We buy by open tender for a cooperative of independent hotels and lease the machines to its members. Night desks are down to one person, so we need an indoor delivery robot with a lockable goods bay to take towels, meals and parcels to guests' rooms.

1. Quantity: 300 a year. We want a middle-priced machine.
2. It carries 10 kg, and takes a box 180 mm wide, 250 deep and 200 high. The bay's floor is at least 500 mm up.
3. It travels at 1 m/s and works 8 hours on a charge, at an average of 90 W.
4. It is at most 600 mm wide, 1,150 mm high and 55 kg empty. It turns round in a corridor 800 mm wide.
5. It takes ramps of 1 in 8, door thresholds 8 mm high and lift gaps 30 mm wide, on carpet and stone, at 10 to 35 °C.
6. If power fails at full speed on a level floor, it stops within 0.5 m. It stays put on the ramp, yet staff can push it away.
7. It notices people, trolleys, glass walls and stairs going down. A touch at its front stops it.
8. Guests unlock the bay at a screen at least 850 mm up. The closing door presses with no more than 60 N. Staff can open it without power.
9. Half a litre of spilt drink stays in the bay through an emergency stop on the level.
10. It charges at our members' docks, which serve 25.6 V batteries at 6 A. Two sprung contacts, one above the other, stand 22 mm apart and 25 mm out from the dock, with their middle 73 mm above the floor. The robot's own contacts must be dead away from the dock.
11. It calls lifts by radio.
12. A caretaker changes the battery with hex keys while the robot stands. Wearing parts are sold on the open market, so that we can tender for spares.

The designer's answer:

**What the corridor and the ramp ask**

I size for 60 kg laden. A ramp of 1 in 8 pulls back with 60 × 9.81 × 0.124 = 73 N. I add 18 N for rolling. Turning round in 800 mm decides where the drive axle goes, and the thresholds and lift gaps decide how it is sprung.

| Choice | Taken | Rejected | Why it loses |
|---|---|---|---|
| Drive axle | 20 mm ahead of the middle, four casters | at the rear casters, 186 mm behind the middle | the nose would sweep 311 + 186 = 497 mm, a circle of 994 |
| Drive wheels | sprung | fixed | with casters at both ends, a dip under the axle takes their grip |
| Door | two leaves that swing back inside the shell | one hinged outward | a leaf of about 275 mm would swing out into an 800 mm corridor |
| Large skins | formed sheet | injection moulding | the hood is over 700 mm tall, too large a mould for 300 a year |

With the axle near the middle, the farthest point is about 335 mm from it, so the robot turns in 670 mm.

**Keeping the tyres down**

Each hub motor's axle is clamped in an aluminium carrier, which slides on two 12 mm rods in ball bushings. It can drop 20 mm and rise 3 mm.

Two springs press each carrier down. Each is 132 mm free and 95 fitted, at 1.34 N/mm, so it gives 50 N. With 43 N of hub and carrier, each tyre bears 142 N. Climbing needs a tyre friction of about 91 / 285 = 0.32.

A 5 mm anti-roll bar joins the carriers. With it, a wheel that hangs 20 mm down still keeps 142 − 20 × (2.68 + 2.1) = 46 N. Without it the body leans more when pushed.

If the two tyres bear all the laden weight, each takes 295 N, 50 mm outboard of its rods. That is 7.4 N m a rod, or 7,400 / 170 = 44 MPa.

**Driving and stopping**

| Axis | Needs | Has |
|---|---|---|
| Wheel | 91 N × 0.086 m / 2 = 3.9 N m, 111 rpm | 7 N m rated, 18 peak |
| Parking, both wheels | 73 × 0.086 = 6.3 N m | two brakes of 5 N m |
| Door leaf | about 0.1 N m against its own weight on the ramp | 6 N m |

The hub motors drive directly, without a reducer. Two 6003 bearings in each drum carry kilonewtons against the 295 N.

The brakes are shut by springs and opened by 24 V. They pull 10 / 0.086 = 116 N, so 30 J are gone in 0.26 m. A tenth of a second of delay makes that 0.36 m. The tyres need a friction of 0.41 for it. A button, fed by a small standby battery, releases the brakes while it is held.

**A door that stays inside the shell**

Each leaf hangs on two arms with ball bearings and swings 55 degrees. A 0.8 N m gearmotor on the pivot itself would give under 7 N at the leaf's edge. I put a 20-tooth pinion into a rack cut from a 160-tooth circle, which makes 8:1. The current limit holds the leaf to 6 N m. At the top of the opening the edge is 0.12 m from the pivot, so it presses with 50 N. A stroke takes 55 / 22 = 2.5 s. Where the leaves meet, a bare ABS edge 3 mm thick would be hard on a finger. Each leaf is therefore cut back 4 mm there and carries a rubber lip, a bought strip of 3 × 4 mm.

The acetal rack grows about 0.2 mm over 15 °C, so the centres stand 0.5 mm open. A spring-shot bolt rises behind each shut rack, and a pull knob draws both bolts by cable.

The goods stand in a loose tray 40 mm high. When a nearly empty robot brakes, liquid slopes at 0.24. The wedge that the tray holds is ½ × 38 × 158 × 240 mm, about 0.7 litre, less what the rounded corners take.

**From the floor to the screen**

A folded steel tray carries casters, rods and battery. The 7 kg pack lies between 105 and 210 mm up. Above it come an aluminium deck, slotted posts, two shelves and a roof plate.

| Pieces | Material | Process, and what it asks |
|---|---|---|
| Chassis tray, battery cradle, skirt guards | mild steel S235 | laser cut, bent where folded, powder coated; clinch nuts take the threads from M4 up |
| Deck, shelves, roof plate, brackets | aluminium 5052-H32 | laser cut, some bent |
| Posts | aluminium 6063-T6 | sawn profile, tapped ends |
| Wheel carriers | aluminium 6061-T6 | milled from flat bar |
| Guide rods | hardened shaft steel | turned spigots set their spacing |
| Anti-roll bar | 42CrMo4 | bent rod |
| Hood, rear shell, skirts, leaves | ABS, 3 mm | formed and routed; no bosses, so brackets are bonded inside |
| Stem and waist windows | infrared-passing acrylic | formed; cameras and scanner look through |
| Light guide | translucent green PC | formed, routed |
| Lamp bezels | ABS | injection moulded: small, with a stepped seat |
| Door racks; pinions | acetal; brass C360 | hobbed |
| Button panel, bay sill, leaf feet, shutters | PA12 | printed, without tools |

**Seeing, touching, charging**

A laser scanner looks out through the waist gap, and depth cameras through the stem. Ten ultrasonic sensors find glass. Two sensors see the floor 520 mm ahead of the casters. The stop takes 360 mm by the sum above, but at a stair a view of 380 would leave only 20 mm for a longer one, so they look beyond the whole 0.5 m that you allow. Four more look down at the front corners and the rear.

The front skirt floats on rubber mounts and meets two switches after 2 mm. The switches have 8 mm of overtravel, but the skirt gives only 7 mm more. That is enough only from about 0.06 m/s (6 mm in the tenth of a second of delay, then 1 mm at 1.94 m/s²). The controller slows the robot to that before it meets anything that the other sensors see. Anyone they miss is struck hard, so the skirt needs a foam face, as deep as impact tests ask, with a clear view for the sensors in and behind the skirt; the nose grows by as much.

Two strips 100 mm long meet the dock. A diode module keeps them dead elsewhere.

Hub motors, casters, bearings, battery, sensors, fan and switches are bought in common sizes.

**Leads and assembly**

The hub leads leave through the axles and bow beside the battery to follow the springs. The head's leads run down behind the bay. Hood, button panel and skirts each part at plugs.

Assembly goes upwards: tray with casters and rods; carriers and bar together; cradle, deck and electronics; door drive, bay and leaves; rear shell, hood and skirts. The battery goes in last, from the rear. It comes out after four cover screws and two hatch screws.

**Check against the brief**

| Need | Verdict |
|---|---|
| 10 kg, the box, bay floor 500 mm | met: about 213 mm between the loose tray's walls at their narrowest, about 400 deep, 249 high, floor at 603 mm |
| 1 m/s | not shown: the drives' 111 rpm give 1 m/s only on a tyre that is neither worn nor pressed flat, so faster hub motors are needed |
| 8 hours | 25.6 × 30 / 90 = 8.5 h with a new pack, but 6.8 h once it has aged to 80%: missed, so it must hold 720 / 25.6 / 0.8 = 35.2 Ah |
| Width, height | met: 533 mm over the lamps, 533 + 2 × 30 = 593 with the wheels farther out; 1,010 mm high |
| 55 kg | planned at 47 kg; the pieces add up to nearer 50, so to be weighed with the foam, wider shell and larger pack |
| Turn in 800 mm | met as drawn: 670 mm; the wider shell makes it at most 670 + 2 × 30 = 730, and with the foam it must stay under 800, to be checked |
| Ramp | met on torque; grip at its foot to be tested |
| Thresholds, lift gaps | a caster sinks 3 mm into the gap; the 8 mm threshold needs good grip, from a standstill about (0.785 × 152 + 18) / 285 = 0.48, and is to be tested; if the tyres slip, larger casters |
| Carpet and stone, 10 to 35 °C | not shown: the pull on deep carpet and the heat of pack, drives and boards at 35 °C must be worked out |
| Stop in 0.5 m, hold, push away | 0.36 m, 10 N m against 6.3, release button; stop to be tested |
| Sensing, touch stop | sensing to be tested; touch stop missed: from 1 m/s it runs on 0.36 m after a touch, and the depth of the skirt's foam is still to be found by impact tests |
| Screen; door force | screen met, above 960 mm; door about 50 N, to be gauged |
| Door without power | the bolts draw by hand, but the knob is behind the service cover's four screws; the push that turns the leaves against their gearmotors must be gauged |
| Half a litre | about 0.6 litre at a steady slope; the surge may top the tray, so the sill's 12 mm lip is to be tested, and the tray's front raised if that leaks |
| Dock, dead contacts | met: the strips lie 17 mm inside the waist ring's rear, within the dock's 25; the diode keeps them dead |
| Lift radio | fitted; to be tested with each lift |
| Battery change | met: six hex screws, then the pack slides out |
| Spares | hub motors with their tyres, casters, bearings, door lips and battery are bought; missed for door racks, pinions, guide rods, charging strips, the bar's guides and rubber buffers, which are made to drawing; pinions and buffers must become catalogue parts, and would open drawings do for the rest? |
| Middle price | not costed; the parts must be priced at 300 a year before release |

Weak spots:
- Down the ramp the brakes alone need 30 / (116 − 73) = 0.7 m, so the controller holds the robot to 0.5 m/s there, from before the ramp's top. At that speed, which grows by 73 / 60 × 0.1 = 0.12 in the delay, it takes 0.62² × 0.7 + 0.06 = 0.33 m.
- A sideways push of roughly 94 N at 950 mm would tip it, by estimate. The wheels must stand 30 mm a side farther out, with carriers and shell, but that brings only about 94 × 230 / 200 = 108 N: a guest who leans hard may still tip it, and a warning on the screen doesn't cure that. It stays open: would you allow a base wider than 600 mm? A push test must show the true limit.
- Astern it is held to 0.25 m/s.

The model that follows doesn't have the skirt's foam, the wheels farther out with their carriers and shell, the larger pack, the faster hub motors, or the catalogue pinions and buffers yet. I hold back its release for all of them, and for your answers on the open drawings and the width.

design.py (build123d, millimetres) builds the pieces and their assembly, and ends with product, the parts list, where each made piece names the folder of its shop programs. Its other words: bodies: what moves as one, the first standing still; joins: how the copies of a body hold; joints: a tree, each at 0 in the pose drawn; stops: copies that meet at the end of a range; couples: gears, screws, belts and cables; rolls: how it runs on the floor; springs: their two ends; cables: drawn only; order: each copy with the way it comes from, and how far; show: about six seconds of the product at work; along: threaded on before the wire is fixed; carries: the load of its use; yearly: how many are made in a year; spec: the ratings, loads, sizes and flows of such a product; drives: what moves each axis; tools: tool points with their payload. Part 1 of 4:

FILE: design.py
"""Hotel delivery robot: one cargo bay behind two powered leaves, on two sprung hub motors and four casters."""
import functools
import math
from bisect import bisect
from itertools import accumulate

from build123d import *

# The front is -y, and the robot's left is +x. "Inset" is a depth under the outer skin.

# ---------------------------------------------------------------- Skin
# Rows: height at y = 0, half width, front y, rear y, fullness (2 is an ellipse), rise toward the rear.
TOP_Z, TOP_RISE = 989, 0.2
BODY = ((240, 261, -301, 301, 2.75, 0), (410, 255, -293, 293, 2.75, 0), (610, 240, -263, 274, 2.8, 0.01), (770, 222, -224, 252, 2.9, 0.04),
        (900, 205, -185, 231, 3, 0.08), (942, 197, -173, 219, 3, 0.11), (969, 183, -161, 194, 3, 0.145), (983, 165, -148, 142, 3, 0.178),
        (TOP_Z, 144, -131, 68, 3, TOP_RISE), (TOP_Z, 110, -105, 35, 3, TOP_RISE))
BASE = ((20, 246, -284, 284, 2.8, 0), (130, 254, -293, 293, 2.8, 0), (240, 258, -298, 298, 2.75, 0))
WALL, THIN_WALL, BOND = 3, 2, 0.1
LAP_INSET = WALL + BOND
SKIRT_Z, SKIRT_TOP, SKIRT_SEAM, BUMPER_GAP, BUMPER_TOP = 40, 230, -125, 5, 239
RING_Z, RING_H, RING_PROUD, RING_INSET, DECK_INSET = 231, 15, 4, 22, 8
BUMPER_AHEAD, BUMPER_LEAD = 5, 4  # the bumper hangs this far ahead of the skin, for its stroke; the ring's front floats with it, further ahead again
STEM_RECESS, SKIRT_RECESS = (92, 4.5), (13, 1.6)  # under the stem: width and depth in the ring; height and depth in the skirt
SHELL_Z, WAIST_TOP, WAIST_INSET = 266, 272, 10

# Outlines are corners (u, v, radius). Seen from the front, (x, z), one half:
DOOR = ((0, 899, 1200), (128, 893, 50), (141, 760, 1200), (137, 608, 62), (0, 603, 1500))
FRAME_TOP = ((0, 927, 1200), (151, 920, 66), (165, 760, 1200), (160, 618, 70))
NECK_Z, LIGHT_END, LIGHT_W, LIGHT_LAP, SEAM = 576, 370, 9, 6, 0.6
Y_FRAME = (*FRAME_TOP, (65, 553, 75), (52, LIGHT_END, 3000), (44, SHELL_Z, 0), (43, SHELL_Z - 16, 0))
LEAF_INSET, LEAF_Z, LEAF_TOP, LEAF_GAP, JOG, JOG_Z = 7.5, 599.5, 912, 1.4, 16, (684, 700, 800, 816)
LEAF_LIP = 4  # the depth of the rubber strip on each leaf's edge at the seam
LEAF_EDGE = ((118, LEAF_Z, 8), (146, 640, 120), (150, 760, 900), (136, 885, 60), (104, LEAF_TOP, 20))
LEAF_GROOVE = ((76, 659), (88, 669), (88, 711), (88, 753), (88, 795), (88, 836), (77, 845))
GROOVE_D, GROOVE_DEPTH = 3, 0.8
HOOD_SEAM, HOOD_SEAM_L = (885, 47.5), 36  # a short seam beside each upper corner of the door: z, turn
CAMERA_Z, CAMERA_D = 952, 16
NOSE_SLOTS = ((0, 176, 36, 6), (0, 144, 46, 6), (0, 127, 8, 8), (0, 102, 12, 22))  # x, z, width, height
# Seen from the side, (y, z): the edges of the hood and of the rear shell; the black band shows between them.
HOOD_EDGE = ((-320, SHELL_Z - 5, 0), (-189, SHELL_Z, 85), (-70, 490, 1100), (110, 690, 1200), (183, 757, 40), (320, 757, 0))
REAR_EDGE = ((-114, SHELL_Z - 6, 0), (-128, 283, 22), (-20, 490, 900), (130, 658, 1000), (198, 719, 40), (320, 719, 0))
BAND_LAP, BAND_END = 10, 208
# The facet along the hood's edge: (y, z) on its crease, (y, z) at the edge, and its depth there.
FACET = ((112, 712, 122, 701, -0.3), (68, 672, 82, 659, 1), (13, 623, 33, 605, 1.4), (-55, 555, -27, 534, 1.5), (-124, 470, -88, 448, 1.4), (-171, 396, -131, 375, 1.1),
         (-198, 342, -159, 322, 0.9), (-217, 313, -192, 280, 1), (-238, 293, -228, 266, 1.1), (-260, 280, -256, 264, -0.3))
CLIP_Z, CLIP_W, CLIP_PAD, CLIP_LEG, CLIP_FLARE, CLIP_BONDS = (450, 660), 20, 20, 20, 20, (0.3, 0.2)
# Seen from the front corner, (across, z): a grey bumper panel.
PANEL_TURN = 38
PANEL = ((-152, 55, 22), (-119, 194, 55), (20, 210, 900), (120, 214, 14), (86, 60, 62), (-30, 57, 0))
PANEL_RIM, PANEL_SEAM_DEPTH = 8, 0.6  # a seam sets off its rim
SONARS, SONAR_Z, SONAR_D, FLANK_SONAR = (114, 138, 221, 232), 134, 10, (140, 113)  # x on a panel; z and turn on the rear skirt
GLASS = ((0, -126, 600), (129, -118, 60), (133, 53, 58), (0, 56, 1500))  # on the sloping top
GLASS_T, GLASS_GAP = 3, 0.8
SPEAKER_X, SPEAKER_Y, GRILLE_SLOTS, GRILLE_PITCH, GRILLE_SLOT = 36, 106, 7, 7, (30, 3.4)
SPEAKER_FIELD, SEAM_W = (176, 44), 1.5
AXLE_Y, AXLE_Z = -20, 86
LAMP_Z, LAMP_R, BEZEL_R, BEZEL_WALL, LAMP_FLOOR, LAMP_FACE, LAMP_GRILLE_T = 116, 66, 104, 2, 258.5, 266.5, 2
BEZEL_FILLET, GRILLE_FILLET = BEZEL_WALL / 2, 0.5  # inside corners of the bezel, and of the grille's seat
LAMP_DOT, LAMP_DOT_PITCH, LAMP_RING, LAMP_BOARD, LAMP_LEAD = 4, 11, (16.5, 3, 96), (92, 56), 23.5  # the ring: radius, width, angle of each of its three slots
BUTTONS_Z, BUTTON_WINDOW, BUTTON_DEPTH = 925, (170, 52), 10
VENT_Z, VENT_ROWS, VENT_PITCH, VENT_SLOT = 392, 7, 11, (80, 5)
CHARGE_Z, CHARGE_PITCH, CHARGE_STRIP, MAIN_SWITCH_Z, MAIN_SWITCH_WELL = 73, 22, (100, 12, 2), 348, 50
SERVICE_WINDOW, BATTERY_WINDOW, COVER_LAP = (BODY, 260, 174, 403), (BASE, 248, 164, 134), (24, 8)  # skin, width, height, z
COVER_WASHER_T, COVER_SQUEEZE = 2, 0.2

FRONT, SIDE = Plane.XZ, Plane.YZ
TOP = Plane((0, 0, TOP_Z), x_dir=(1, 0, 0), z_dir=(0, -TOP_RISE, 1))
CORNER = Plane((0, 0, 0), x_dir=Vector(1, 0, 0).rotate(Axis.Z, PANEL_TURN), z_dir=Vector(0, -1, 0).rotate(Axis.Z, PANEL_TURN))
REACH = 420
UP, DOWN = (Align.CENTER, Align.CENTER, Align.MIN), (Align.CENTER, Align.CENTER, Align.MAX)

# ---------------------------------------------------------------- Base
PITCH = {3: 0.5, 4: 0.7, 5: 0.8, 6: 1.0}
CLEAR = {3: 3.4, 3.5: 3.9, 4: 4.5, 5: 5.5, 6: 6.6}
CLINCH, CLINCH_BODY = {4: 5.4, 5: 6.4, 6: 8.7}, {4: (7.9, 2), 5: (8.7, 2), 6: (11, 4)}  # self-clinching nuts: their holes, their bodies
TRAY_T, TRAY_HALF, FLOOR_Z, WELL_HALF, NOSE_Y, TAIL_Y, FLANGE_TOP = 3, 168, 38, 112, -263.5, 268, 192
NOSE_HALF, TAIL_HALF, TAIL_LOW, TRAY_REAR, TRAY_STEP, TRAY_EAR = 70, 64, 46, 227, (92, 240), 12
TRAY_FLANK, TRAY_BREAK = (-220, TRAY_REAR - 40), 0.3  # the ends of the straight flanks, which a lifting hand meets, and the break of their edges, which is not drawn
SHEET_T, BRACKET_T, BRACKET_W, BRACKET_H, BRACKET_REACH, BRACKET_LEAN = 2, 3, 16, 32, 29, 2
CASTER_X, CASTER_Y, CASTER_H, CASTER_D, CASTER_TRAIL, CASTER_HOLES = 120, 186, 100, 75, 22, 45
PLATFORM_Z = CASTER_H + TRAY_T
PLATE_T = 4
DECK_Z = RING_Z - PLATE_T
PILLAR_X, PILLAR_Y, PILLAR_D = 154, 146, 20
WHEEL_X, WHEEL_D, WHEEL_W, AXLE_D, AXLE_FLATS = 200, 172, 48, 16, 14
CARRIER_X, CARRIER, CAP, CAP_SCREWS = 150, (30, 136, 65), (30, 44, 10), 30
ROD_D, ROD_SPAN, BUSH_D, BUSH_L = 12, 100, 21, 57  # ball bushing LM12LUU
BUMP, DROOP = 3, 20  # a wheel follows the floor far down; going up it soon meets its buffers, and then props the robot at the full track
BUSH_PLAY, BUSH_BOND = 0.04, 0.03  # retaining compound holds a ball bushing against its shoulder; a press fit would pinch its balls
ROD_ROOM, GUIDE_PRESS, GUIDE_GRIP = 1, 0.1, 15
SPIGOT_D, SPIGOT_L, SPIGOT_PLAY, ROD_WASHER_T = 8.5, 2.5, 0.03, 1.6
BUFFER_D, DROOP_BUFFER_D, BUFFER_T, GUIDE_D, GUIDE_FLANGE = 19, 28, 8, 19, (26, 4)
CARRIER_Z, SPRING_SEAT = FLOOR_Z + BUFFER_T + DROOP, (25.5, 3)
SPRING_Z = CARRIER_Z + CARRIER[2] - SPRING_SEAT[1]
BUFFER_Z = SPRING_Z + BUMP
GUIDE_L = DECK_Z - BUFFER_Z - BUFFER_T
SPRING_D, SPRING_WIRE, SPRING_COILS, SPRING_FREE = 25, 2, 10, 132  # 50 N each: the tyres carry 285 N, the casters the rest
SPRING_L = DECK_Z - GUIDE_FLANGE[1] - SPRING_Z
ROLL_BAR_D, ROLL_BAR_BEND, ROLL_BAR_HALF, ROLL_BAR_END, ROLL_BAR_Y, ROLL_BAR_Z, ROLL_PIN_Y = 5, 16, 117, 148, 103, 76, 11
ROLL_BUSH, ROLL_BUSH_FLANGE, ROLL_BUSH_PRESS = (7, 10), (11, 1), 0.08
SADDLE_X, SADDLE, SADDLE_SLOT, SADDLE_SCREWS = 90, (20, 36, 20), (ROLL_BAR_D + 0.1, 12), 24
GUARD_FOOT, GUARD_GAP, GUARD_PLAY = (160, 124), (230, 110), 0.5  # a foot's screw; the corner of the gap for the tyre
BOSS, BOSS_REACH, BOSS_LEAN, BOSS_TURN = (20, 11, 14), 6, 5, 68
BATTERY, BATTERY_PLAY, BATTERY_TAPER, PAD_T, PAD_SQUEEZE = (180, 300, 105), 1, 12, 3, 0.9
HATCH, HATCH_HOLES, HATCH_Y, HATCH_Z, HATCH_TAB = (240, 30), 216, 234, 126, 24
BATTERY_Z, BATTERY_NOSE = PLATFORM_Z + SHEET_T, HATCH_Y - PAD_T + PAD_SQUEEZE - BATTERY[1]
CRADLE_FRONT, CRADLE_WALL, CRADLE_STOP, CRADLE_FOOT = -156, 24, 84, (68, -144)
DRAWER_PLUG, DRAWER_PLUG_Z, DRAWER_PLUG_SCREWS = (50, 20, 12), 150, 66
STRAP_Y, STRAP_W, STRAP_T, STRAP_FOOT = 140, 30, 3, 109
STRAP_Z, STRAP_HALF, STRAP_END = BATTERY_Z + BATTERY[2] + PAD_T - PAD_SQUEEZE, BATTERY[0] / 2 + BATTERY_PLAY, STRAP_FOOT + 9
CHARGE_BLOCK, CHARGE_STUDS, CHARGE_SCREWS = (112, 40, 16), 60, 90
STUD_L, STUD_BUSH, STUD_BUSH_FLANGE, NUT_T, LUG_T, LUG_L = 35, (8, 2.5), (16, 2), 3.2, 0.8, 20
DROP_SENSORS, DROP_HOLES, DROP_H = ((191, -172, 90), (78, 260, 0)), ((-7, 28), (7, 28)), 22  # x, y and turn of each lens, outside the casters' sweep
BUMPER_X, BUMPER_Z, PLUNGER_L, SWITCH_BARREL, NOSE_SENSOR_Z = 52, 150, 29, (-14, 17), 143  # two nuts set each plunger 2 from the skirt
SPACER_D, SPACER_L, MOUNT_H = 12, 45, 20
GUARD_Z = CASTER_H - SPACER_L
HOOD_LEGS, SHELL_LEGS, SKIRT_HANGERS, SKIRT_STAYS, BUMPER_HANGERS, RING_SCREWS = (34,), (110, 158), (79, 127), (136,), (20, 59), (8, 75, 105, 172)  # turns, on each side
SCANNER_Y, SCANNER_SCREWS = -236, 48
COMPUTER_Y, COMPUTER, STANDBY_AT, STANDBY = -67, (150, 105, 42), (-148, -108), (110, 48, 24)
POWER_BOARD, CONTROL_BOARD = (-60, 104), (75, 134)  # x, width
BOARD_Y, BOARD_DEPTH, BOARD_T, BOARD_RIM, BOARD_LIFT = 93, 90, 1.6, 5, 8
POWER_PLUGS = {"24V power": (-33, -35), "run in": (30, -37), "computer": (-28, 31), "display": (-3, 31), "radio": (-3, 38.5), "fan": (4.4, 31), "light strips": (4.4, 38.5),
               "scanner": (33.5, 31), "nose sensor": (33.5, 38.5)}  # pin 1, on the board
CONTROL_PLUGS = {"24V control": (-48, -37), "run out": (-31, -39), "floor sensors": (-21.5, -39), "bumper and drop sensors": (-7, -39), "strip data": (14, -39),
                 "side lamp R": (23, -39), "side lamp L": (33, -39), "brakes": (44, -39.5), "stop, power and release buttons": (-60, 26), "contactor coil": (-60, 1), "standby": (-60, -10.5),
                 "door bolts": (-46, 39), "door motor R": (-22, 39), "end switches R": (0, 39), "end switches L": (19, 39), "door motor L": (37, 39),
                 "CAN hub L": (61, 19), "CAN hub R": (61, 7), "CAN computer": (61, -5), "sonars": (61, -17), "dock and rear drop sensors": (19, -14)}
COMPUTER_PORTS, PORT_REACH, PORT_Z = {-1: (-52, -36, 36, 52), 1: range(-63, 64, 14)}, 34, 15  # front and rear; how far a port stands out with its plug
CONTACTOR_AT, FUSE_AT, CHARGE_FUSE_AT, BRANCH_FUSES_AT, BUS_AT, DIODE_AT = (-60, 168), (90, 222), (62, 188), (-98, 220), (50, 156), (-154, 94)
BRANCH_WAYS = (-21, -7, 7, 21)  # right hub, left hub, power board, control board
FAN_Y, FAN, FAN_HOLES, FAN_FOOT, REAR_CAMERA_Z = 258, 80, 71.5, 46, 259
FAN_Z = VENT_Z + VENT_PITCH * (VENT_ROWS - 1) / 2
KNOB_AT = (-30, 322)  # the doors' hand release, behind the service cover: x, z
DECK_WINDOWS = ((0, -172, 64, 28), *((s * x, y, 30, 36) for x, y in ((116, AXLE_Y), (190, 60)) for s in (1, -1)))  # for the looms
SOCKET, HEAD_SOCKET, BUMPER_SOCKET, SKIRT_SOCKET = (32, 14, 14), (36, 160), (120, -190), (190, 130)  # every cover's leads part at one of these
BUTTON_SOCKET = (22, 20, 14)  # neither this plug nor the hood's enters the other's socket
DATA_Y, VIDEO_X, USB_X, USB_PORTS, DATA_H, DATA_GRIP, DATA_PLUG_L = 137, -44, 34, (-18, 0, 18), 18, 9, 20
HDMI, USB = ((14, 4.55), (13.9, 4.45)), ((12.5, 5.12), (12, 4.5))  # mouth and plug of HDMI type A, and of USB type A

# ---------------------------------------------------------------- Tower, bay and door drive
LOWER_POSTS, UPPER_POSTS = ((70, -135), (125, 185)), ((149, 45), (146, 148))
DRIVE_Z = 549
SHELF_Z = DRIVE_Z + SPACER_L + PLATE_T
ROOF_Z, ROOF_T = 889, 3
DRIVE_SHELF = ((0, -205, 0), (60, -205, 15), (180, -140, 30), (180, 150, 40), (135, 205, 20))
SHELF_INSET, SHELF_WING, SILL_SEAL = 6, 62, (200, 4)  # ahead of its wings' rear edge the bay shelf runs out to the shell
BAY_SHELF = ((166, 0, 0), (166, 165, 30), (130, 205, 20))
ROOF = ((0, -170, 150), (62, -164, 90), (122, -116, 90), (164, 20, 100), (162, 166, 20), (120, 198, 20))
SHELF_SPACERS = ((0, -170), *((s * x, y) for x, y in ((150, 92), (70, 180)) for s in (-1, 1)))
BAY_HALF, BAY_REAR, BAY_TOP, BAY_R, BAY_DRAFT = 113, 192, 852, 18, 3  # at the rear wall
BAY_MOUTH, BAY_BROW = (-198, -92), 882  # the slanting rim: its y at the floor and at the brow, and the brow's height
SHELF_TIES, ROOF_TIES = ((96, 197), (112, 197)), ((96, 189), (112, 187))  # holes for the looms' cable ties
BAY_VENTS = ((-80, 650), (80, 650), (-80, 815), (80, 815))  # x, z
BAY_FLOOR = SHELF_Z + WALL
LINER_FEET, LINER_BRACKET = (-110, 8), (40, 16, 50)  # y; width, reach, height
SILL_R, SILL_HALF, SILL_TOP = 193, 137, BAY_FLOOR + 12  # the lip follows the leaves' track
CHEEK_TOP, CHEEK_GAP = 840, 2
SPILL_FRONT, SPILL_H, SPILL_R, SPILL_GAP, SPILL_DRAFT = -222, 40, 50, 1, 5
HEAD_LEGS = ((-134, -160, 28), (70, 44, 60))  # the display tray's legs: y of leg and toe, half width
HOOD_PIN, HOOD_SCREW, HOOD_BRACKET_FOOT = (14, -149), (45, 922), (30, 86)  # x, y; x, z; x, y
HOOD_PIN_D, HOOD_PIN_HEAD, HOOD_PIN_PRESS = 5, (8, 0.8), 0.08
PIVOT_X, PIVOT_Y, PIVOT_D, PIVOT_H, SWING = 20, -55, 10, 16, 55
BEARING_BORE, BEARING_D, BEARING_W, BEARING_FLANGE = 8, 16, 5, (18, 1.1)  # F688
BEARING_SEAT, MAGNET_D, MAGNET_SEAT = BEARING_D - 0.01, 6, 6.2
ARM_T, ARM_HUB = 5, 15
LOWER_ARM_Z, UPPER_ARM_Z = (z + PIVOT_H + BEARING_FLANGE[1] for z in (DRIVE_Z, ROOF_Z))
FOOT_RAIL, FOOT_BRIDGE, FOOT_POST, FOOT_ROOM = (195, 206, 10, 64), (188, 200, 42, 64), (188, 200, 52, 64), (3, 1)  # two radii and two angles about the pivot; the post's room in its slot
FOOT_SCREWS, LOWER_ARM_TURN = ((194, 55), (194, 61)), 39  # radius, angle
SHUTTER, SHUTTER_FOOT, SHUTTER_SCREWS = (172, 206, -4.5, 51.4), (172, 185, 50, 64), ((178.5, 55), (178.5, 61))
SHUTTER_H, SHUTTER_WALL, SHUTTER_GAP = 8, 2, 1
UPPER_TIPS = ((99, 30), (89, 70))  # ahead of the pivot, and outward
LEAF_BLOCK_H, LEAF_SET, WASHER_T = 14, 1, 0.8  # a leaf can be set this far each way on its arms
MODULE, RACK_TEETH, PINION_TEETH, BACKLASH, RACK_GAPS, RACK_T, PINION_TURN = 1.5, 160, 20, 0.12, 31, 8, 63
PINION_HUB, PINION_W, SHAFT_D = (14, 6.5), 9, 6
MESH_PLAY = 0.5  # the centres stand open, as the acetal rack grows when warm
RACK_R, MESH_R = MODULE * RACK_TEETH / 2, MODULE * (RACK_TEETH + PINION_TEETH) / 2 + MESH_PLAY
RACK_EDGES = (180 / RACK_TEETH, 180 / RACK_TEETH + RACK_GAPS * 360 / RACK_TEETH)
RACK_SCREWS, MAGNET_AT, STOP_R = ((95, 53), (95, 63)), (46, 49), 72  # radius, angle
MOTOR, MOTOR_PILOT, MOTOR_HOLES = (28, 78), 12, ((11, 0), (0, 11), (-11, 0), (0, -11))
BOLT_R, BOLT_D, BOLT_PLAY, BOLT_STROKE, BOLT_TIP, SOLENOID = 105, 8, 0.4, 7, 18.5, (25, 48)
DEPTH_Y, DEPTH_Z, DEPTH_SCREWS, DEPTH_FOOT = -246, 512, 45, (20, -192)
DEPTH_KNEE, DEPTH_TILT = (-270, 430), 35  # the lower camera looks down, at the floor from 0.2 to 3.8 m ahead
FLOOR_TILT, FLOOR_SPLAY = 49, 11  # the floor sensors' beams meet the casters' tracks 520 ahead of the casters; a stop from 1 m/s may take 500
FLOOR_LEG, FLOOR_SENSOR_AT, FLOOR_SENSOR, FLOOR_HOLES = 46, (15, 28), (20, 30, 12), ((0, -9), (0, 9))
RADIO_Y, BAY_LAMP_Y, SPEAKER_SPAN = 10, -128, 150
PANEL_FLOOR, PANEL_SCREW_X, PANEL_BUTTONS = 3, 74, {"stop": (0, 22), "brake": (-30, 16), "power": (30, 16), "port": (52, 12)}  # x, thread
DISPLAY, DISPLAY_VIEW, DISPLAY_V, TOUCH_TAIL, TRAY_INSET = (229, 149, 5), (219, 138), -33, (-122, 0, 7, 24), 3.15


# ================================================================ The skin
@functools.cache
def runs(rows):
    return [0, *accumulate(math.hypot(b[0] - a[0], (2 * (b[1] - a[1]) - b[2] + a[2] + b[3] - a[3]) / 4) for a, b in zip(rows, rows[1:]))]


def row(rows, run):
    """The row that lies this far up the flank, on smooth curves through the given ones."""
    at = runs(rows)
    k = min(max(bisect(at, run) - 1, 0), len(rows) - 2)

    def slope(i, c):
        a, b = max(i - 1, 0), min(i, len(rows) - 2)
        g, h = at[a + 1] - at[a], at[b + 1] - at[b]
        p, q = (rows[a + 1][c] - rows[a][c]) / g, (rows[b + 1][c] - rows[b][c]) / h
        return (p * h + q * g) / (g + h) if p * q > 0 else 0

    h = at[k + 1] - at[k]
    t = (run - at[k]) / h
    return [(1 + 2 * t) * (1 - t) ** 2 * rows[k][c] + t * (1 - t) ** 2 * h * slope(k, c) + t * t * (3 - 2 * t) * rows[k + 1][c] + t * t * (t - 1) * h * slope(k + 1, c) for c in range(6)]


def skin_point(rows, run, turn, inset=0.0):
    """A point on or under the skin; turn is 0 at the front and 90 on the left side."""
    if inset:
        return skin_point(rows, run, turn) - skin_normal(rows, run, turn) * inset
    z, half, front, rear, full, rise = row(rows, run)
    s, c = math.sin(math.radians(turn)), math.cos(math.radians(turn))
    r = (abs(s) ** full + abs(c) ** full) ** (-1 / full)
    y = (front + rear) / 2 - (rear - front) / 2 * r * c
    return Vector(half * r * s, y, z + rise * y)


def skin_normal(rows, run, turn):
    return (skin_point(rows, run, turn + 2) - skin_point(rows, run, turn - 2)).cross(skin_point(rows, run + 4, turn) - skin_point(rows, run - 4, turn)).normalized()


def solve(function, value, low, high):
    """Where a rising function takes this value."""
    for _ in range(22):
        low, high = ((low + high) / 2, high) if function((low + high) / 2) < value else (low, (low + high) / 2)
    return low


def on_skin(rows, z, turn, inset=0.0):
    """The tangent plane at this height and turn: its x runs level round the robot, its z points out."""
    run = solve(lambda r: skin_point(rows, r, turn, inset).Z, z, -10, runs(rows)[-1] - 60 * (rows is BODY))
    normal = skin_normal(rows, run, turn)
    return Plane(skin_point(rows, run, turn, inset), x_dir=Vector(0, 0, 1).cross(normal), z_dir=normal)


@functools.cache
def on_front(rows, x, z, inset=0.0):
    """The same, at a place on the front."""
    return on_skin(rows, z, solve(lambda turn: on_skin(rows, z, turn, inset).origin.X, x, -80, 80) if x else 0, inset)


def on_back(rows, x, z):
    """The same, at a place on the back."""
    return on_skin(rows, z, solve(lambda turn: -on_skin(rows, z, turn).origin.X, -x, 100, 260))


def on_flank(y, z, inset=0.0, side=1):
    """The same, at a place on the body's side."""
    return on_skin(BODY, z, side * solve(lambda turn: on_skin(BODY, z, turn, inset).origin.Y, y, 10, 170), inset)


def hoop(points):
    return Wire([Edge.make_spline(points, periodic=True, parameters=list(range(len(points) + 1)))])


@functools.cache
def skin(rows, inset=0.0):
    """The solid that lies this far inside the skin."""
    end = runs(rows)[-1]
    steps = [(end - 4) * k / 47 for k in range(48)] if rows is BODY else [end * k / 4 for k in range(5)]
    hoops = []
    for run in steps:
        points = [skin_point(rows, run, turn, inset) for turn in range(180, 540, 10)]
        level = run == 0 or rows is BASE
        hoops.append(hoop([Vector(p.X, p.Y, row(rows, run)[0]) for p in points] if level else points))
    return Solid.make_loft(hoops)


@functools.cache
def layer(rows, inset, wall):
    """A sheet of even thickness that follows the skin."""
    outer, inner = (skin(rows, depth).faces().sort_by(Axis.Z) for depth in (inset, inset + wall))
    rims = (0,) if rows is BODY else (0, 2)
    faces = [[Face(a.outer_wire(), [b.outer_wire()])] if k in rims else [a, b] for k, (a, b) in enumerate(zip(outer, inner))]
    sheet = Solid(Shell([face for pair in faces for face in pair]))
    return sheet if sheet.volume > 0 else Solid(sheet.wrapped.Complemented())


def plan(inset, z=0.0):
    """The outline of the waist, seen from above."""
    points = [skin_point(BASE, runs(BASE)[-1], turn, inset) for turn in range(180, 540, 10)]
    return Face(hoop([Vector(p.X, p.Y, z) for p in points]))


@functools.cache
def shelf_plan(inset, rows=BODY, z=SHELF_Z):
    """The skin's outline at the bay shelf, or at another height."""
    points = [on_skin(rows, z, turn, inset).origin for turn in range(180, 540, 10)]
    return Face(hoop([Vector(p.X, p.Y) for p in points]))


def rounded_path(points, radii, closed):
    """Lines through the points, with an arc at each corner that has a radius."""
    ends, edges = [], []
    for k, (tip, radius) in enumerate(zip(points, radii)):
        a, b = (tip - points[k - 1]).normalized(), (points[(k + 1) % len(points)] - tip).normalized()
        half = math.atan2(a.cross(b).length, a.dot(b)) / 2
        leg = radius * math.tan(half) if radius else 0
        ends.append((tip - a * leg, tip + (b - a).normalized() * radius * (1 / math.cos(half) - 1) if leg > 1e-3 else None, tip + b * leg))
    for k, (start, middle, end) in enumerate(ends):
        edges += [Edge.make_three_point_arc(start, middle, end)] if middle is not None else []
        following = ends[(k + 1) % len(ends)][0]
        if (closed or k < len(ends) - 1) and (following - end).length > 1e-6:
            assert (following - end).dot(points[(k + 1) % len(points)] - points[k]) > 0, f"the radii at {points[k]} overlap"
            edges.append(Edge.make_line(end, following))
    return Wire(edges)


def outline(corners, grow=0.0):
    """A face through corners (u, v, radius), with its edges moved out by grow."""
    points, tips, radii = [Vector(c[0], c[1]) for c in corners], [], []
    way = math.copysign(1, sum(a.cross(b).Z for a, b in zip(points, points[1:] + points[:1])))
    for k, corner in enumerate(corners):
        a, b = (points[k] - points[k - 1]).normalized(), (points[(k + 1) % len(points)] - points[k]).normalized()
        tips.append(points[k] + Vector(a.Y + b.Y, -a.X - b.X) * (way * grow / (1 + a.dot(b))))
        radii.append(max(corner[2] + grow * way * math.copysign(1, a.cross(b).Z), 0) if corner[2] else 0)
    face = Face(rounded_path(tips, radii, True))
    return face if face.normal_at().Z > 0 else -face


def rectangle(width, height, radius=0.0, u=0.0, v=0.0):
    return outline([(u + s * width / 2, v + t * height / 2, radius) for s, t in ((-1, -1), (1, -1), (1, 1), (-1, 1))])


def disc(d, u=0.0, v=0.0):
    return Face(Wire.make_circle(d / 2, Plane((u, v, 0))))


def both(half):
    """The corners of one half, and their mirror images."""
    return (*half, *((-u, v, r) for u, v, r in reversed(half) if u))


def slots(places):
    """Round-ended slots (u, v, width, height)."""
    return [rectangle(w, h, min(w, h) / 2, u, v) for u, v, w, h in places]


def prism(plane, face, start=0.0, end=REACH):
    return Solid.extrude(plane.offset(start) * face, plane.z_dir * (end - start))


def between(axis, low, high):
    """All that lies between two planes square to an axis."""
    plane = {"x": Plane.YZ, "y": Plane.ZX, "z": Plane.XY}[axis]
    return prism(plane, Face.make_rect(6 * REACH, 6 * REACH), low, high)


# ================================================================ Outlines of the trimmed skins
def y_frame(grow=0.0):
    return outline(both(Y_FRAME), grow)


def hood_opening():
    """The Y frame's room, wider by the light strip down to where that ends."""
    lit = y_frame(LIGHT_W) & outline(both(((REACH, 1000, 0), (REACH, LIGHT_END, 0))))
    whole = (y_frame(SEAM) + lit).clean().face()
    return whole.fillet_2d(3.2, [v for v in whole.vertices() if abs(v.Y - LIGHT_END) < 0.01 and abs(v.X) > Y_FRAME[-3][0] + LIGHT_W / 2])


def door_frame_outline(grow=0.0):
    return (y_frame(grow) & outline(both(((REACH, 1000, 0), (REACH, NECK_Z + 50, 0), (0, NECK_Z - 4, 500))), grow)).face()


def stem_outline():
    return (y_frame() & outline(both(((0, NECK_Z - 4, 500), (REACH, NECK_Z + 50, 0), (REACH, 0, 0))), -SEAM)).face()


def light_guide_outline():
    inner = outline(both((*Y_FRAME[:-1], (Y_FRAME[-1][0], SHELL_Z - 60, 0))), -LIGHT_LAP)
    return (y_frame(LIGHT_W + LIGHT_LAP) - inner - rectangle(REACH, 2 * (SHELL_Z + 10))).face()


def hood_side(grow=0.0):
    return outline((*HOOD_EDGE, (320, 1100, 0), (-320, 1100, 0)), grow)


def rear_side(grow=0.0):
    return outline((*REAR_EDGE, (320, SHELL_Z - 6, 0)), grow)


def band_outline():
    """The strip between the two shells, with a lap under each."""
    lower = outline(((-78, 200, 0), *REAR_EDGE[1:-1], (400, REAR_EDGE[-1][1], 0), (400, 200, 0)), -BAND_LAP)
    upper = outline(((-400, SHELL_Z - 5, 0), *HOOD_EDGE[1:-1], (400, HOOD_EDGE[-1][1], 0), (400, 1100, 0), (-400, 1100, 0)), -BAND_LAP)
    return (outline(((-232, SHELL_Z, 0), (BAND_END, SHELL_Z, 0), (BAND_END, 900, 0), (-232, 900, 0))) - lower - upper).face()


def leaf_seam(side, back=0.0):
    """The corners of a leaf's side of the seam, or of a line that lies evenly this far behind it."""
    shift, rise = side * back, side * back * math.tan(math.radians(22.5))
    line = ((0, LEAF_TOP, 0), (0, JOG_Z[3] + rise, 8 - shift), (JOG, JOG_Z[2] + rise, 8 + shift), (JOG, JOG_Z[1] - rise, 8 + shift), (0, JOG_Z[0] - rise, 8 - shift), (0, LEAF_Z, 0))
    return [(x + side * LEAF_GAP / 2 + shift, z, r) for x, z, r in line]


def leaf_outline(side):
    """side 1 is the left leaf, which has the notch of the jog; -1 the right one, with the tongue. Both are cut back for their lips."""
    return outline((*leaf_seam(side, LEAF_LIP), *((side * x, z, r) for x, z, r in LEAF_EDGE)))


def leaf_grooves(side):
    """The centre lines of the ball-ended grooves in a leaf."""
    lines = [[(side * x, z) for x, z in LEAF_GROOVE]]
    if side < 0:
        lines.append([(-8, JOG_Z[0] + 8), (-JOG, JOG_Z[1]), (-JOG, sum(JOG_Z) / 4), (-JOG, JOG_Z[2]), (-8, JOG_Z[3] - 8)])
    paths = []
    for line in lines:
        points = [on_front(BODY, x, z, LEAF_INSET + GROOVE_DEPTH - GROOVE_D / 2).origin for x, z in line]
        out = [tip + (tip - near).normalized() * 3 + Vector(0, -3, 0) for tip, near in ((points[0], points[1]), (points[-1], points[-2]))]
        paths.append(rounded_path([out[0], *points, out[1]], [0, *[1.5 * GROOVE_D] * len(points), 0], False))
    return paths


def hood_seam(side):
    """The same for the hood's short seam; it is straight, and runs out of the skin at both ends."""
    middle = on_skin(BODY, HOOD_SEAM[0], side * HOOD_SEAM[1], GROOVE_DEPTH - GROOVE_D / 2)
    return Wire([middle * Edge.make_line((-HOOD_SEAM_L / 2, 0), (HOOD_SEAM_L / 2, 0))])


@functools.cache
def panel_seam():
    """The same for the seam round the left panel."""
    level = skin(BASE, PANEL_SEAM_DEPTH - BOND - THIN_WALL - GROOVE_D / 2).faces().sort_by(SortBy.AREA)[-1]
    edges = (CORNER * outline(PANEL, -PANEL_RIM).outer_wire()).order_edges()
    line = [edge @ ((k + 0.5) / n) for edge in edges for n in [math.ceil(max(edge.length / 14, (edge % 0).get_angle(edge % 1) / 20))] for k in range(n)]
    points = [max((hit for hit, _ in level.find_intersection_points(Axis(p, CORNER.z_dir))), key=CORNER.z_dir.dot) for p in line]
    return rounded_path(points, [1.5 * GROOVE_D] * len(points), True)


def groove(path):
    return Solid.sweep(Face(Wire.make_circle(GROOVE_D / 2, Plane(path @ 0, z_dir=path % 0))), path)


def speaker_slots():
    return slots([(s * SPEAKER_X + GRILLE_PITCH * (k - GRILLE_SLOTS // 2), SPEAKER_Y, *GRILLE_SLOT[::-1]) for s in (-1, 1) for k in range(GRILLE_SLOTS)])


def speaker_field(grow=0.0):
    return slots([(0, SPEAKER_Y, *(size + 2 * grow for size in SPEAKER_FIELD))])[0]


@functools.cache
def facet():
    """What the facet takes off the hood's left edge; it runs out at both ends."""
    sections = []
    for y0, z0, y1, z1, depth in FACET:
        crease, edge = on_flank(y0, z0, min(depth, 0)).origin, on_flank(y1, z1, depth)
        beyond, out = (edge.origin - crease).normalized() * 5, edge.z_dir * 6
        sections.append(Wire.make_polygon([crease - beyond, edge.origin + beyond, edge.origin + beyond + out, crease - beyond + out]))
    return Solid.make_loft(sections)


def service_slots():
    """The fan's vents, and the hole for the main switch."""
    return [*slots([(0, VENT_Z + VENT_PITCH * k, *VENT_SLOT) for k in range(VENT_ROWS)]), disc(MAIN_SWITCH_WELL, 0, MAIN_SWITCH_Z)]


def charge_slots():
    return [rectangle(CHARGE_BLOCK[0] - 2, CHARGE_BLOCK[1] - 2, 6, 0, CHARGE_Z)]


def window_outline(window, lap=(0, 0)):
    _, width, height, z = window
    return rectangle(width + 2 * lap[0], height + 2 * lap[1], 10 + lap[1], 0, z)


@functools.cache
def cover_seats(window):
    """The four screws of a window's cover."""
    rows, width, height, z = window
    return [on_back(rows, *p) for p in corners(width + COVER_LAP[0], height - 40, 0, z)]


def button_window(grow=0.0):
    return rectangle(BUTTON_WINDOW[0] + 2 * grow, BUTTON_WINDOW[1] + 2 * grow, 10 + grow)


def sonar_seats(side):
    return [on_front(BASE, side * x, SONAR_Z) for x in SONARS]


def flank_sonar_seat(side):
    return on_skin(BASE, FLANK_SONAR[0], side * FLANK_SONAR[1])


def skirt_recess():
    """The flat floor of the recess under the stem: its plane and its outline."""
    height, depth = SKIRT_RECESS
    return FRONT.offset(-on_skin(BASE, RING_Z - height / 2, 0).origin.Y - depth), rectangle(STEM_RECESS[0], height, 4, 0, RING_Z - height / 2)


def bore(plane, d, depth=12.0):
    """A round hole through a skin, square to it."""
    return Solid.make_cylinder(d / 2, 2 * depth, plane.offset(-depth))


CAMERA_SEAT = on_skin(BODY, CAMERA_Z, 0)
BUTTON_SEAT = on_skin(BODY, BUTTONS_Z, 180)
REAR = Plane((0, 0, 0), x_dir=(-1, 0, 0), z_dir=(0, 1, 0))


# ================================================================ Shells and trim
def make_hood():
    with BuildPart() as hood:
        add(layer(BODY, 0, WALL))
        add(prism(SIDE, hood_side(), -REACH), mode=Mode.INTERSECT)
        add(between("z", 0, SHELL_Z), mode=Mode.SUBTRACT)
        add(prism(FRONT, hood_opening()), mode=Mode.SUBTRACT)
        add(prism(TOP, outline(both(GLASS), GLASS_GAP), -10, 10), mode=Mode.SUBTRACT)
        add([prism(Plane.XY, slot, TOP_Z - 10, TOP_Z + 40) for slot in speaker_slots()], mode=Mode.SUBTRACT)
        add(prism(BUTTON_SEAT, button_window(0.4), -20, 10), mode=Mode.SUBTRACT)
        add(bore(CAMERA_SEAT, CAMERA_D + 0.2), mode=Mode.SUBTRACT)
        add([facet(), facet().mirror(Plane.YZ)], mode=Mode.SUBTRACT)
        add([groove(hood_seam(side)) for side in (1, -1)], mode=Mode.SUBTRACT)
        seam = (speaker_field(SEAM_W / 2) - speaker_field(-SEAM_W / 2)).face()
        add(prism(Plane.XY, seam, TOP_Z, TOP_Z + 40) - skin(BODY, GROOVE_DEPTH), mode=Mode.SUBTRACT)
    return hood.part


def make_rear_shell():
    with BuildPart() as shell:
        add(layer(BODY, 0, WALL))
        add(prism(SIDE, rear_side(), -REACH), mode=Mode.INTERSECT)
        add(between("z", 0, SHELL_Z), mode=Mode.SUBTRACT)
        add([prism(REAR, window_outline(SERVICE_WINDOW)), *(bore(seat, CLEAR[4]) for seat in cover_seats(SERVICE_WINDOW))], mode=Mode.SUBTRACT)
    return shell.part


def cover(window, openings):
    with BuildPart() as part:
        add(layer(window[0], -BOND - THIN_WALL, THIN_WALL))
        add(prism(REAR, window_outline(window, COVER_LAP)), mode=Mode.INTERSECT)
        add([prism(REAR, opening) for opening in openings], mode=Mode.SUBTRACT)
        add([bore(seat, CLEAR[4]) for seat in cover_seats(window)], mode=Mode.SUBTRACT)
    return part.part


def make_service_cover():
    """The fuses, boards and computer lie behind it"""
    return cover(SERVICE_WINDOW, service_slots())


def make_battery_cover():
    """The battery slides out behind it, and the dock reaches the charging strips through it"""
    return cover(BATTERY_WINDOW, charge_slots())


@functools.cache
def make_left_band():
    with BuildPart() as band:
        add(layer(BODY, LAP_INSET, THIN_WALL))
        add(prism(SIDE, band_outline()), mode=Mode.INTERSECT)
    return band.part


def make_right_band():
    return mirror(make_left_band(), Plane.YZ)


def make_rear_band():
    """Carries the side bands on round the back"""
    with BuildPart() as band:
        add(layer(BODY, LAP_INSET, THIN_WALL))
        add(between("z", REAR_EDGE[-1][1] - BAND_LAP, HOOD_EDGE[-1][1] + BAND_LAP), mode=Mode.INTERSECT)
        add(between("y", BAND_END + 1, REACH), mode=Mode.INTERSECT)
    return band.part


def make_door_frame():
    with BuildPart() as frame:
        add(layer(BODY, 0, WALL))
        add(prism(FRONT, (door_frame_outline() - outline(both(DOOR))).face()), mode=Mode.INTERSECT)
    return frame.part


def make_stem_window():
    """Black acrylic that passes infrared: the depth cameras look through it."""
    with BuildPart() as stem:
        add(layer(BODY, 0, WALL))
        add(prism(FRONT, stem_outline()), mode=Mode.INTERSECT)
        add(between("z", 0, SHELL_Z), mode=Mode.SUBTRACT)
    return stem.part


def make_light_guide():
    """Bridges the gap between hood and Y frame from behind, and is lit from its outer edge."""
    with BuildPart() as guide:
        add(layer(BODY, LAP_INSET, THIN_WALL))
        add(prism(FRONT, light_guide_outline()), mode=Mode.INTERSECT)
    return guide.part


def leaf(side):
    with BuildPart() as part:
        add(layer(BODY, LEAF_INSET, WALL))
        add(prism(FRONT, leaf_outline(side)), mode=Mode.INTERSECT)
        add([groove(path) for path in leaf_grooves(side)], mode=Mode.SUBTRACT)
    return part.part


def leaf_lip(side):
    """A rubber strip on a leaf's edge, where the two leaves meet."""
    with BuildPart() as lip:
        add(layer(BODY, LEAF_INSET, WALL))
        add(prism(FRONT, outline((*leaf_seam(side), *leaf_seam(side, LEAF_LIP)[::-1]))), mode=Mode.INTERSECT)
    return lip.part


def make_left_leaf():
    return leaf(1)


def make_right_leaf():
    return leaf(-1)


def waist_plug(inset):
    """The waist window's cone, with 3 degrees of draft."""
    low, high = RING_Z, WAIST_TOP + 8
    return Solid.make_loft([plan(inset + (z - WAIST_TOP) * math.tan(math.radians(3)), z).outer_wire() for z in (low + (high - low) * k / 4 for k in range(5))])


def make_waist_window():
    """Black acrylic that passes infrared: the laser scanner looks through it."""
    with BuildPart() as window:
        add(waist_plug(WAIST_INSET))
        add(waist_plug(WAIST_INSET + THIN_WALL), mode=Mode.SUBTRACT)
        add(between("z", RING_Z + RING_H + BOND, WAIST_TOP), mode=Mode.INTERSECT)
    return window.part


def make_front_skirt():
    """The bumper: it floats on rubber mounts."""
    with BuildPart() as skirt:
        add(layer(BASE, 0, WALL))
        add(between("z", SKIRT_Z, BUMPER_TOP), mode=Mode.INTERSECT)
        add(between("y", -REACH, SKIRT_SEAM - BUMPER_GAP), mode=Mode.INTERSECT)
        add([prism(FRONT, slot) for slot in slots(NOSE_SLOTS)], mode=Mode.SUBTRACT)
        add(prism(*skirt_recess()), mode=Mode.SUBTRACT)
        add([bore(seat, SONAR_D + 0.2) for side in (-1, 1) for seat in sonar_seats(side)], mode=Mode.SUBTRACT)
    return skirt.part


def make_rear_skirt():
    with BuildPart() as skirt:
        add(layer(BASE, 0, WALL))
        add([bore(lamp_lead(side), 8) for side in (-1, 1)], mode=Mode.SUBTRACT)
        add([bore(flank_sonar_seat(side), SONAR_D + 0.2) for side in (-1, 1)], mode=Mode.SUBTRACT)
        add([prism(REAR, window_outline(BATTERY_WINDOW)), *(bore(seat, CLEAR[4]) for seat in cover_seats(BATTERY_WINDOW))], mode=Mode.SUBTRACT)
        add(between("z", SKIRT_Z, SKIRT_TOP), mode=Mode.INTERSECT)
        add(between("y", SKIRT_SEAM, REACH), mode=Mode.INTERSECT)
    return skirt.part


def lamp_lead(side):
    """Where a side lamp's lead passes the skirt."""
    return on_skin(BASE, LAMP_Z + LAMP_LEAD, side * 86)


@functools.cache
def make_left_panel():
    with BuildPart() as panel:
        add(layer(BASE, -BOND - THIN_WALL, THIN_WALL))
        add(prism(CORNER, outline(PANEL)), mode=Mode.INTERSECT)
        add([bore(seat, SONAR_D + 0.2) for seat in sonar_seats(1)], mode=Mode.SUBTRACT)
        seam = panel_seam().order_edges()
        add([groove(Wire(half)) for half in (seam[:len(seam) // 2], seam[len(seam) // 2:])], mode=Mode.SUBTRACT)
    return panel.part


def make_right_panel():
    return mirror(make_left_panel(), Plane.YZ)


def ahead_of(y):
    return rectangle(2 * REACH, REACH, 0, 0, y - REACH / 2)


def ring_outline():
    """The left half of the fixed ring; behind the bumper it is cut back to the deck's edge."""
    whole = plan(-RING_PROUD) - (ahead_of(SKIRT_SEAM) - plan(DECK_INSET)) - plan(RING_INSET)
    half = (whole & rectangle(REACH, 2 * REACH, 0, REACH / 2 + 0.25)).face()
    return half.fillet_2d(5.2, [half.vertices().filter_by(lambda v: abs(v.Y - SKIRT_SEAM) < 0.01).sort_by(Axis.X)[0]])


def bumper_strip_outline():
    (width, depth), nose = STEM_RECESS, BASE[-1][2] - RING_PROUD - BUMPER_LEAD
    recess = outline(both(((width / 2 - 3, nose + depth, 5.2), (width / 2 + 7, nose + depth - 10, 0))))
    return (((Pos(0, -BUMPER_LEAD) * plan(-RING_PROUD)) & ahead_of(SKIRT_SEAM - BUMPER_GAP)) - plan(0) - recess).face()


LAMP_HUB = Plane((0, AXLE_Y, LAMP_Z), x_dir=(0, 1, 0), z_dir=(1, 0, 0))
GRILLE_SEAT = LAMP_FACE - 1 - LAMP_GRILLE_T


def bezel_hollow():
    """What the mould's core takes out of the bezel from behind."""
    w, r = BEZEL_WALL, BEZEL_FILLET
    return LAMP_HUB * turned((0, 230), (0, LAMP_FLOOR - w), (LAMP_R - 3.2 + w, LAMP_FLOOR - w, r + w), (LAMP_R - 3 + w, GRILLE_SEAT - w, r), (LAMP_R + 0.3 + w, GRILLE_SEAT - w, w),
                             (LAMP_R + 0.4 + w, LAMP_FACE - w, r), (LAMP_R + 8.5, LAMP_FACE - w, 6), (BEZEL_R - 12.5, LAMP_FLOOR + 2 - w, 30), (BEZEL_R - w, LAMP_FLOOR + 1.2 - w, r), (BEZEL_R + 2 - w, 230))


@functools.cache
def make_left_bezel():
    """The raised ring round the side lamp, with the floor for its board."""
    with BuildPart() as bezel:
        add(LAMP_HUB * turned((0, 230), (0, LAMP_FLOOR), (LAMP_R - 3.2, LAMP_FLOOR, BEZEL_FILLET), (LAMP_R - 3, GRILLE_SEAT), (LAMP_R + 0.3, GRILLE_SEAT, GRILLE_FILLET), (LAMP_R + 0.4, LAMP_FACE),
                              (LAMP_R + 9, LAMP_FACE, 8), (BEZEL_R - 12, LAMP_FLOOR + 2, 30), (BEZEL_R, LAMP_FLOOR + 1, BEZEL_FILLET + BEZEL_WALL), (BEZEL_R + 2, 230)))
        add(bezel_hollow(), mode=Mode.SUBTRACT)
        add(between("z", 0, SKIRT_Z), mode=Mode.SUBTRACT)
        add(skin(BASE, -BOND), mode=Mode.SUBTRACT)
        add(prism(LAMP_HUB, rectangle(64, 100, 24)), mode=Mode.SUBTRACT)
    return bezel.part


def make_right_bezel():
    return mirror(make_left_bezel(), Plane.YZ)

def make_lamp_grille():
    with BuildPart() as grille:
        with BuildSketch():
            Circle(LAMP_R)
            for k in range(1, 6):
                with PolarLocations(k * LAMP_DOT_PITCH, 6 * k):
                    Circle(LAMP_DOT / 2, mode=Mode.SUBTRACT)
            Circle(LAMP_DOT / 2, mode=Mode.SUBTRACT)
            radius, width, angle = LAMP_RING
            for start in range(0, 360, 120):
                SlotArc(Edge.make_circle(radius, start_angle=start, end_angle=start + angle), width, mode=Mode.SUBTRACT)
        extrude(amount=LAMP_GRILLE_T)
    return grille.part


def make_top_glass():
    with BuildPart() as glass:
        extrude(outline(both(GLASS)), -GLASS_T)
    return glass.part


def make_ring_half():
    with BuildPart() as ring:
        extrude(ring_outline(), RING_H, dir=(0, 0, 1))
        add(holes(2.8, [(x, y) for x, y in ring_screws() if x > 0]), mode=Mode.SUBTRACT)
    return ring.part


def make_bumper_strip():
    """The front of the waist ring, bonded to the floating skirt: a wall meets it 10 mm before the hood."""
    with BuildPart() as strip:
        extrude(bumper_strip_outline(), RING_H, dir=(0, 0, 1))
    return strip.part


def make_button_panel():
    """A sunk tray for the stop button, power button, brake release and service port"""
    with BuildPart() as panel:
        add(prism(BUTTON_SEAT, button_window(), -BUTTON_DEPTH - PANEL_FLOOR, 10))
        add(prism(BUTTON_SEAT, button_window(6), -20, 10) - skin(BODY, -BOND))
        add(skin(BODY, -BOND - THIN_WALL), mode=Mode.INTERSECT)
        add(prism(BUTTON_SEAT, button_window(-2.5), -BUTTON_DEPTH, 12), mode=Mode.SUBTRACT)
        holes = [*((x, d + 0.3) for x, d in PANEL_BUTTONS.values()), *((s * PANEL_SCREW_X, CLEAR[4]) for s in (-1, 1))]
        add([prism(BUTTON_SEAT, disc(d, x), -20, 0) for x, d in holes], mode=Mode.SUBTRACT)
    return panel.part


# ================================================================ Places
def at(x, y, z, up=(0, 0, 1), across=(1, 0, 0)):
    return Plane((x, y, z), x_dir=across, z_dir=up).location


def under(x, y, z):
    return at(x, y, z, (0, 0, -1))


def sides(*points):
    """Each point on the left, then on the right."""
    return [(s * x, y) for s in (1, -1) for x, y in points]


def corners(width, depth, x=0.0, y=0.0):
    return [(x + s * width / 2, y + t * depth / 2) for s in (1, -1) for t in (-1, 1)]


def polar(radius, angle):
    return radius * math.cos(math.radians(angle)), radius * math.sin(math.radians(angle))


def by_door(side, ahead, outward):
    """A point of a door's own plan, in the robot's."""
    return side * (PIVOT_X + outward), PIVOT_Y - ahead


def on_door(side, z, thickness):
    """The place of a flat door piece; the right one is the left one turned over."""
    return at(side * PIVOT_X, PIVOT_Y, z + thickness * (side < 0), (0, 0, side), (0, -1, 0))


@functools.cache
def brackets(rows, turns, z):
    """The places of the brackets that are bonded inside a shell (pad up) or a skirt (pad down), each at its screw hole."""
    way, places = 1 if rows is BODY else -1, []
    for turn in (s * t for s in (1, -1) for t in turns):
        pad = on_skin(rows, z + way * BRACKET_H / 2, turn, WALL)
        out, spread = Vector(pad.z_dir.X, pad.z_dir.Y).normalized(), math.degrees(BRACKET_W / 2 / math.hypot(pad.origin.X, pad.origin.Y))
        edges = [(on_skin(rows, z + way * h, turn + s * spread, WALL).origin - pad.origin).dot(out) + h * math.tan(math.radians(BRACKET_LEAN)) for h in (4, BRACKET_H) for s in (-1, 1)]
        hole = pad.origin + out * (min(edges) - BRACKET_REACH - BOND / 4)
        places.append(at(round(hole.X, 2), round(hole.Y, 2), z, (0, 0, way), out.cross(Vector(0, 0, way))))
    return places


def flank_clips():
    """The places of the hood's clips, each at the middle of its pad; its leg wedges behind the band's edge."""
    edge, places = hood_side(-BAND_LAP).outer_wire(), []
    for side, z, bond in ((s, *clip) for s in (1, -1) for clip in zip(CLIP_Z, CLIP_BONDS)):
        low, high = ((edge & Edge.make_line((-200, z + dz), (200, z + dz))).vertex().center() for dz in (-1, 1))
        way = (high - low).normalized()
        middle = (low + high) / 2 + Vector(-way.Y, way.X) * (CLIP_PAD / 2 + (THIN_WALL + bond) / math.tan(math.radians(CLIP_FLARE)))
        pad = on_flank(middle.X, middle.Y, WALL + bond, side)
        places.append(Plane(pad.origin, x_dir=Vector(0, -way.Y, way.X).cross(pad.z_dir), z_dir=pad.z_dir).location)
    return places


def bay_wall(side):
    """The outside of the liner's side wall: x runs to the rear, y up, and z toward the robot's left."""
    along, across = polar(1, BAY_DRAFT)
    return Plane((side * (BAY_HALF + WALL), BAY_REAR, 0), x_dir=(-side * across, along, 0), z_dir=(along, side * across, 0))


def spots(places):
    return [(p.position.X, p.position.Y) for p in places]


@functools.cache
def ring_screws():
    return [(round(p.X, 1), round(p.Y, 1)) for p in (skin_point(BASE, runs(BASE)[-1], turn + half, 15) for half in (0, 180) for turn in RING_SCREWS)]


def beside_rack(side, radius, edge, aside):
    """A point that lies square beside a radial edge of a door's rack."""
    return by_door(side, *(a + b for a, b in zip(polar(radius, edge), polar(aside, edge + 90))))


def door_stops(side):
    """Two shelf spacers carry a rubber ring each, which the rack's edge meets when the door is shut and when it is wide open."""
    return [beside_rack(side, STOP_R, RACK_EDGES[0], -BUFFER_D / 2), beside_rack(side, STOP_R, RACK_EDGES[1] + SWING, BUFFER_D / 2)]


def boss_place(turn):
    """The place of a boss inside the rear skirt, at its screw hole; its +y points out."""
    pad = on_skin(BASE, GUARD_Z + BOSS[2] / 2, turn, WALL + 2 * BOND)
    out = Vector(pad.z_dir.X, pad.z_dir.Y).normalized()
    hole = pad.origin - out * BOSS_REACH
    return at(round(hole.X, 2), round(hole.Y, 2), GUARD_Z, across=out.cross(Vector(0, 0, 1)))


def board_holes(board):
    return corners(board[1] - 2 * BOARD_RIM, BOARD_DEPTH - 2 * BOARD_RIM)


LEG_Z = RING_Z + SPACER_L
HOOD_BRACKETS, SHELL_BRACKETS = brackets(BODY, HOOD_LEGS, LEG_Z), brackets(BODY, SHELL_LEGS, LEG_Z)
BUMPER = Pos(0, -BUMPER_AHEAD)
SKIRT_BRACKETS, STAY_BRACKETS = brackets(BASE, SKIRT_HANGERS, DECK_Z), brackets(BASE, SKIRT_STAYS, CASTER_H)
BUMPER_BRACKETS = [BUMPER * place for place in brackets(BASE, BUMPER_HANGERS, DECK_Z - MOUNT_H)]
BOSSES = [boss_place(s * turn) for s in (1, -1) for turn in (BOSS_TURN, 180 - BOSS_TURN)]
GUARD_FEET = corners(2 * GUARD_FOOT[0], 2 * GUARD_FOOT[1])
SONAR_SEATS = [*(Plane(BUMPER * seat.location) for s in (1, -1) for seat in sonar_seats(s)), *(flank_sonar_seat(s).offset(-BOND - THIN_WALL) for s in (1, -1))]
LEGS = spots(HOOD_BRACKETS + SHELL_BRACKETS)
FLANK_CLIPS, COVER_SEATS = flank_clips(), cover_seats(SERVICE_WINDOW) + cover_seats(BATTERY_WINDOW)
CASTERS = corners(2 * CASTER_X, 2 * CASTER_Y)
CASTER_SCREWS = [p for x, y in CASTERS for p in corners(CASTER_HOLES, CASTER_HOLES, x, y)]
PILLARS = corners(2 * PILLAR_X, 2 * PILLAR_Y)
RODS = corners(2 * CARRIER_X, ROD_SPAN, 0, AXLE_Y)
CAP_BOLTS = corners(2 * CARRIER_X, CAP_SCREWS, 0, AXLE_Y)
STRAP_SCREWS, CRADLE_SCREWS = sides((STRAP_FOOT, STRAP_Y)), sides(CRADLE_FOOT)
HATCH_SCREWS, DRAWER_SCREWS = sides((HATCH_HOLES / 2, HATCH_Z)), sides((DRAWER_PLUG_SCREWS / 2, DRAWER_PLUG_Z))  # x, z
SADDLE_HOLES = corners(2 * SADDLE_X, SADDLE_SCREWS, 0, ROLL_BAR_Z)  # x, z
DROP_PLACES = [under(s * x, y, CASTER_H) * Rot(0, 0, s * turn) for s in (1, -1) for x, y, turn in DROP_SENSORS]
DROP_SCREWS = spots([place * Pos(*hole) for place in DROP_PLACES for hole in DROP_HOLES])
NOSE_SCREWS, BUMPER_SWITCHES = [(0, NOSE_SENSOR_Z + s * 22) for s in (-1, 1)], sides((BUMPER_X, BUMPER_Z))  # x, z
STUDS = corners(CHARGE_STUDS, CHARGE_PITCH, 0, CHARGE_Z)  # x, z
LIVE_STUDS = STUDS[1:3]  # one of each strip takes its lead
SCANNER_HOLES = [polar(SCANNER_SCREWS / 2, a) for a in (90, 210, 330)]
STANDOFFS = [(board[0] + x, BOARD_Y + y) for board in (POWER_BOARD, CONTROL_BOARD) for x, y in board_holes(board)]
EARS = {"computer": 166, "contactor": 60, "fuse": 66, "charge fuse": 66, "branch fuses": 80, "diode": 60, "bus": 84, "fan": 50, "radio": 104, "socket": 46, "standby": 122, "hub": 72}
DECK_UNITS = {"computer": (0, COMPUTER_Y), "contactor": CONTACTOR_AT, "fuse": FUSE_AT, "charge fuse": CHARGE_FUSE_AT, "branch fuses": BRANCH_FUSES_AT, "diode": DIODE_AT, "bus": BUS_AT,
              "fan": (0, FAN_Y - FAN_FOOT), "standby": STANDBY_AT}
UNIT_SCREWS = [(x + s * EARS[name] / 2, y) for name, (x, y) in DECK_UNITS.items() for s in (-1, 1)]
PIVOTS = sides((PIVOT_X, PIVOT_Y))
PINIONS = [by_door(s, *polar(MESH_R, PINION_TURN)) for s in (1, -1)]
MOTOR_SCREWS = [(x + u, y + v) for x, y in PINIONS for u, v in MOTOR_HOLES]
END_SWITCHES = [by_door(s, *polar(MAGNET_AT[0], MAGNET_AT[1] + a)) for s in (1, -1) for a in (0, SWING)]
STOPS = door_stops(1) + door_stops(-1)
BOLTS = [beside_rack(s, BOLT_R, RACK_EDGES[1], BOLT_D / 2 + BOLT_PLAY) for s in (1, -1)]
SPACERS = [*STOPS, *SHELF_SPACERS]
RADIO_SCREWS, SPEAKER_FEET, BAY_LAMP_SCREWS = sides((EARS["radio"] / 2, RADIO_Y)), sides((SPEAKER_SPAN / 2, SPEAKER_Y)), sides((30, BAY_LAMP_Y))
TAB_FACE = BUTTON_SEAT.offset(-BUTTON_DEPTH - PANEL_FLOOR)
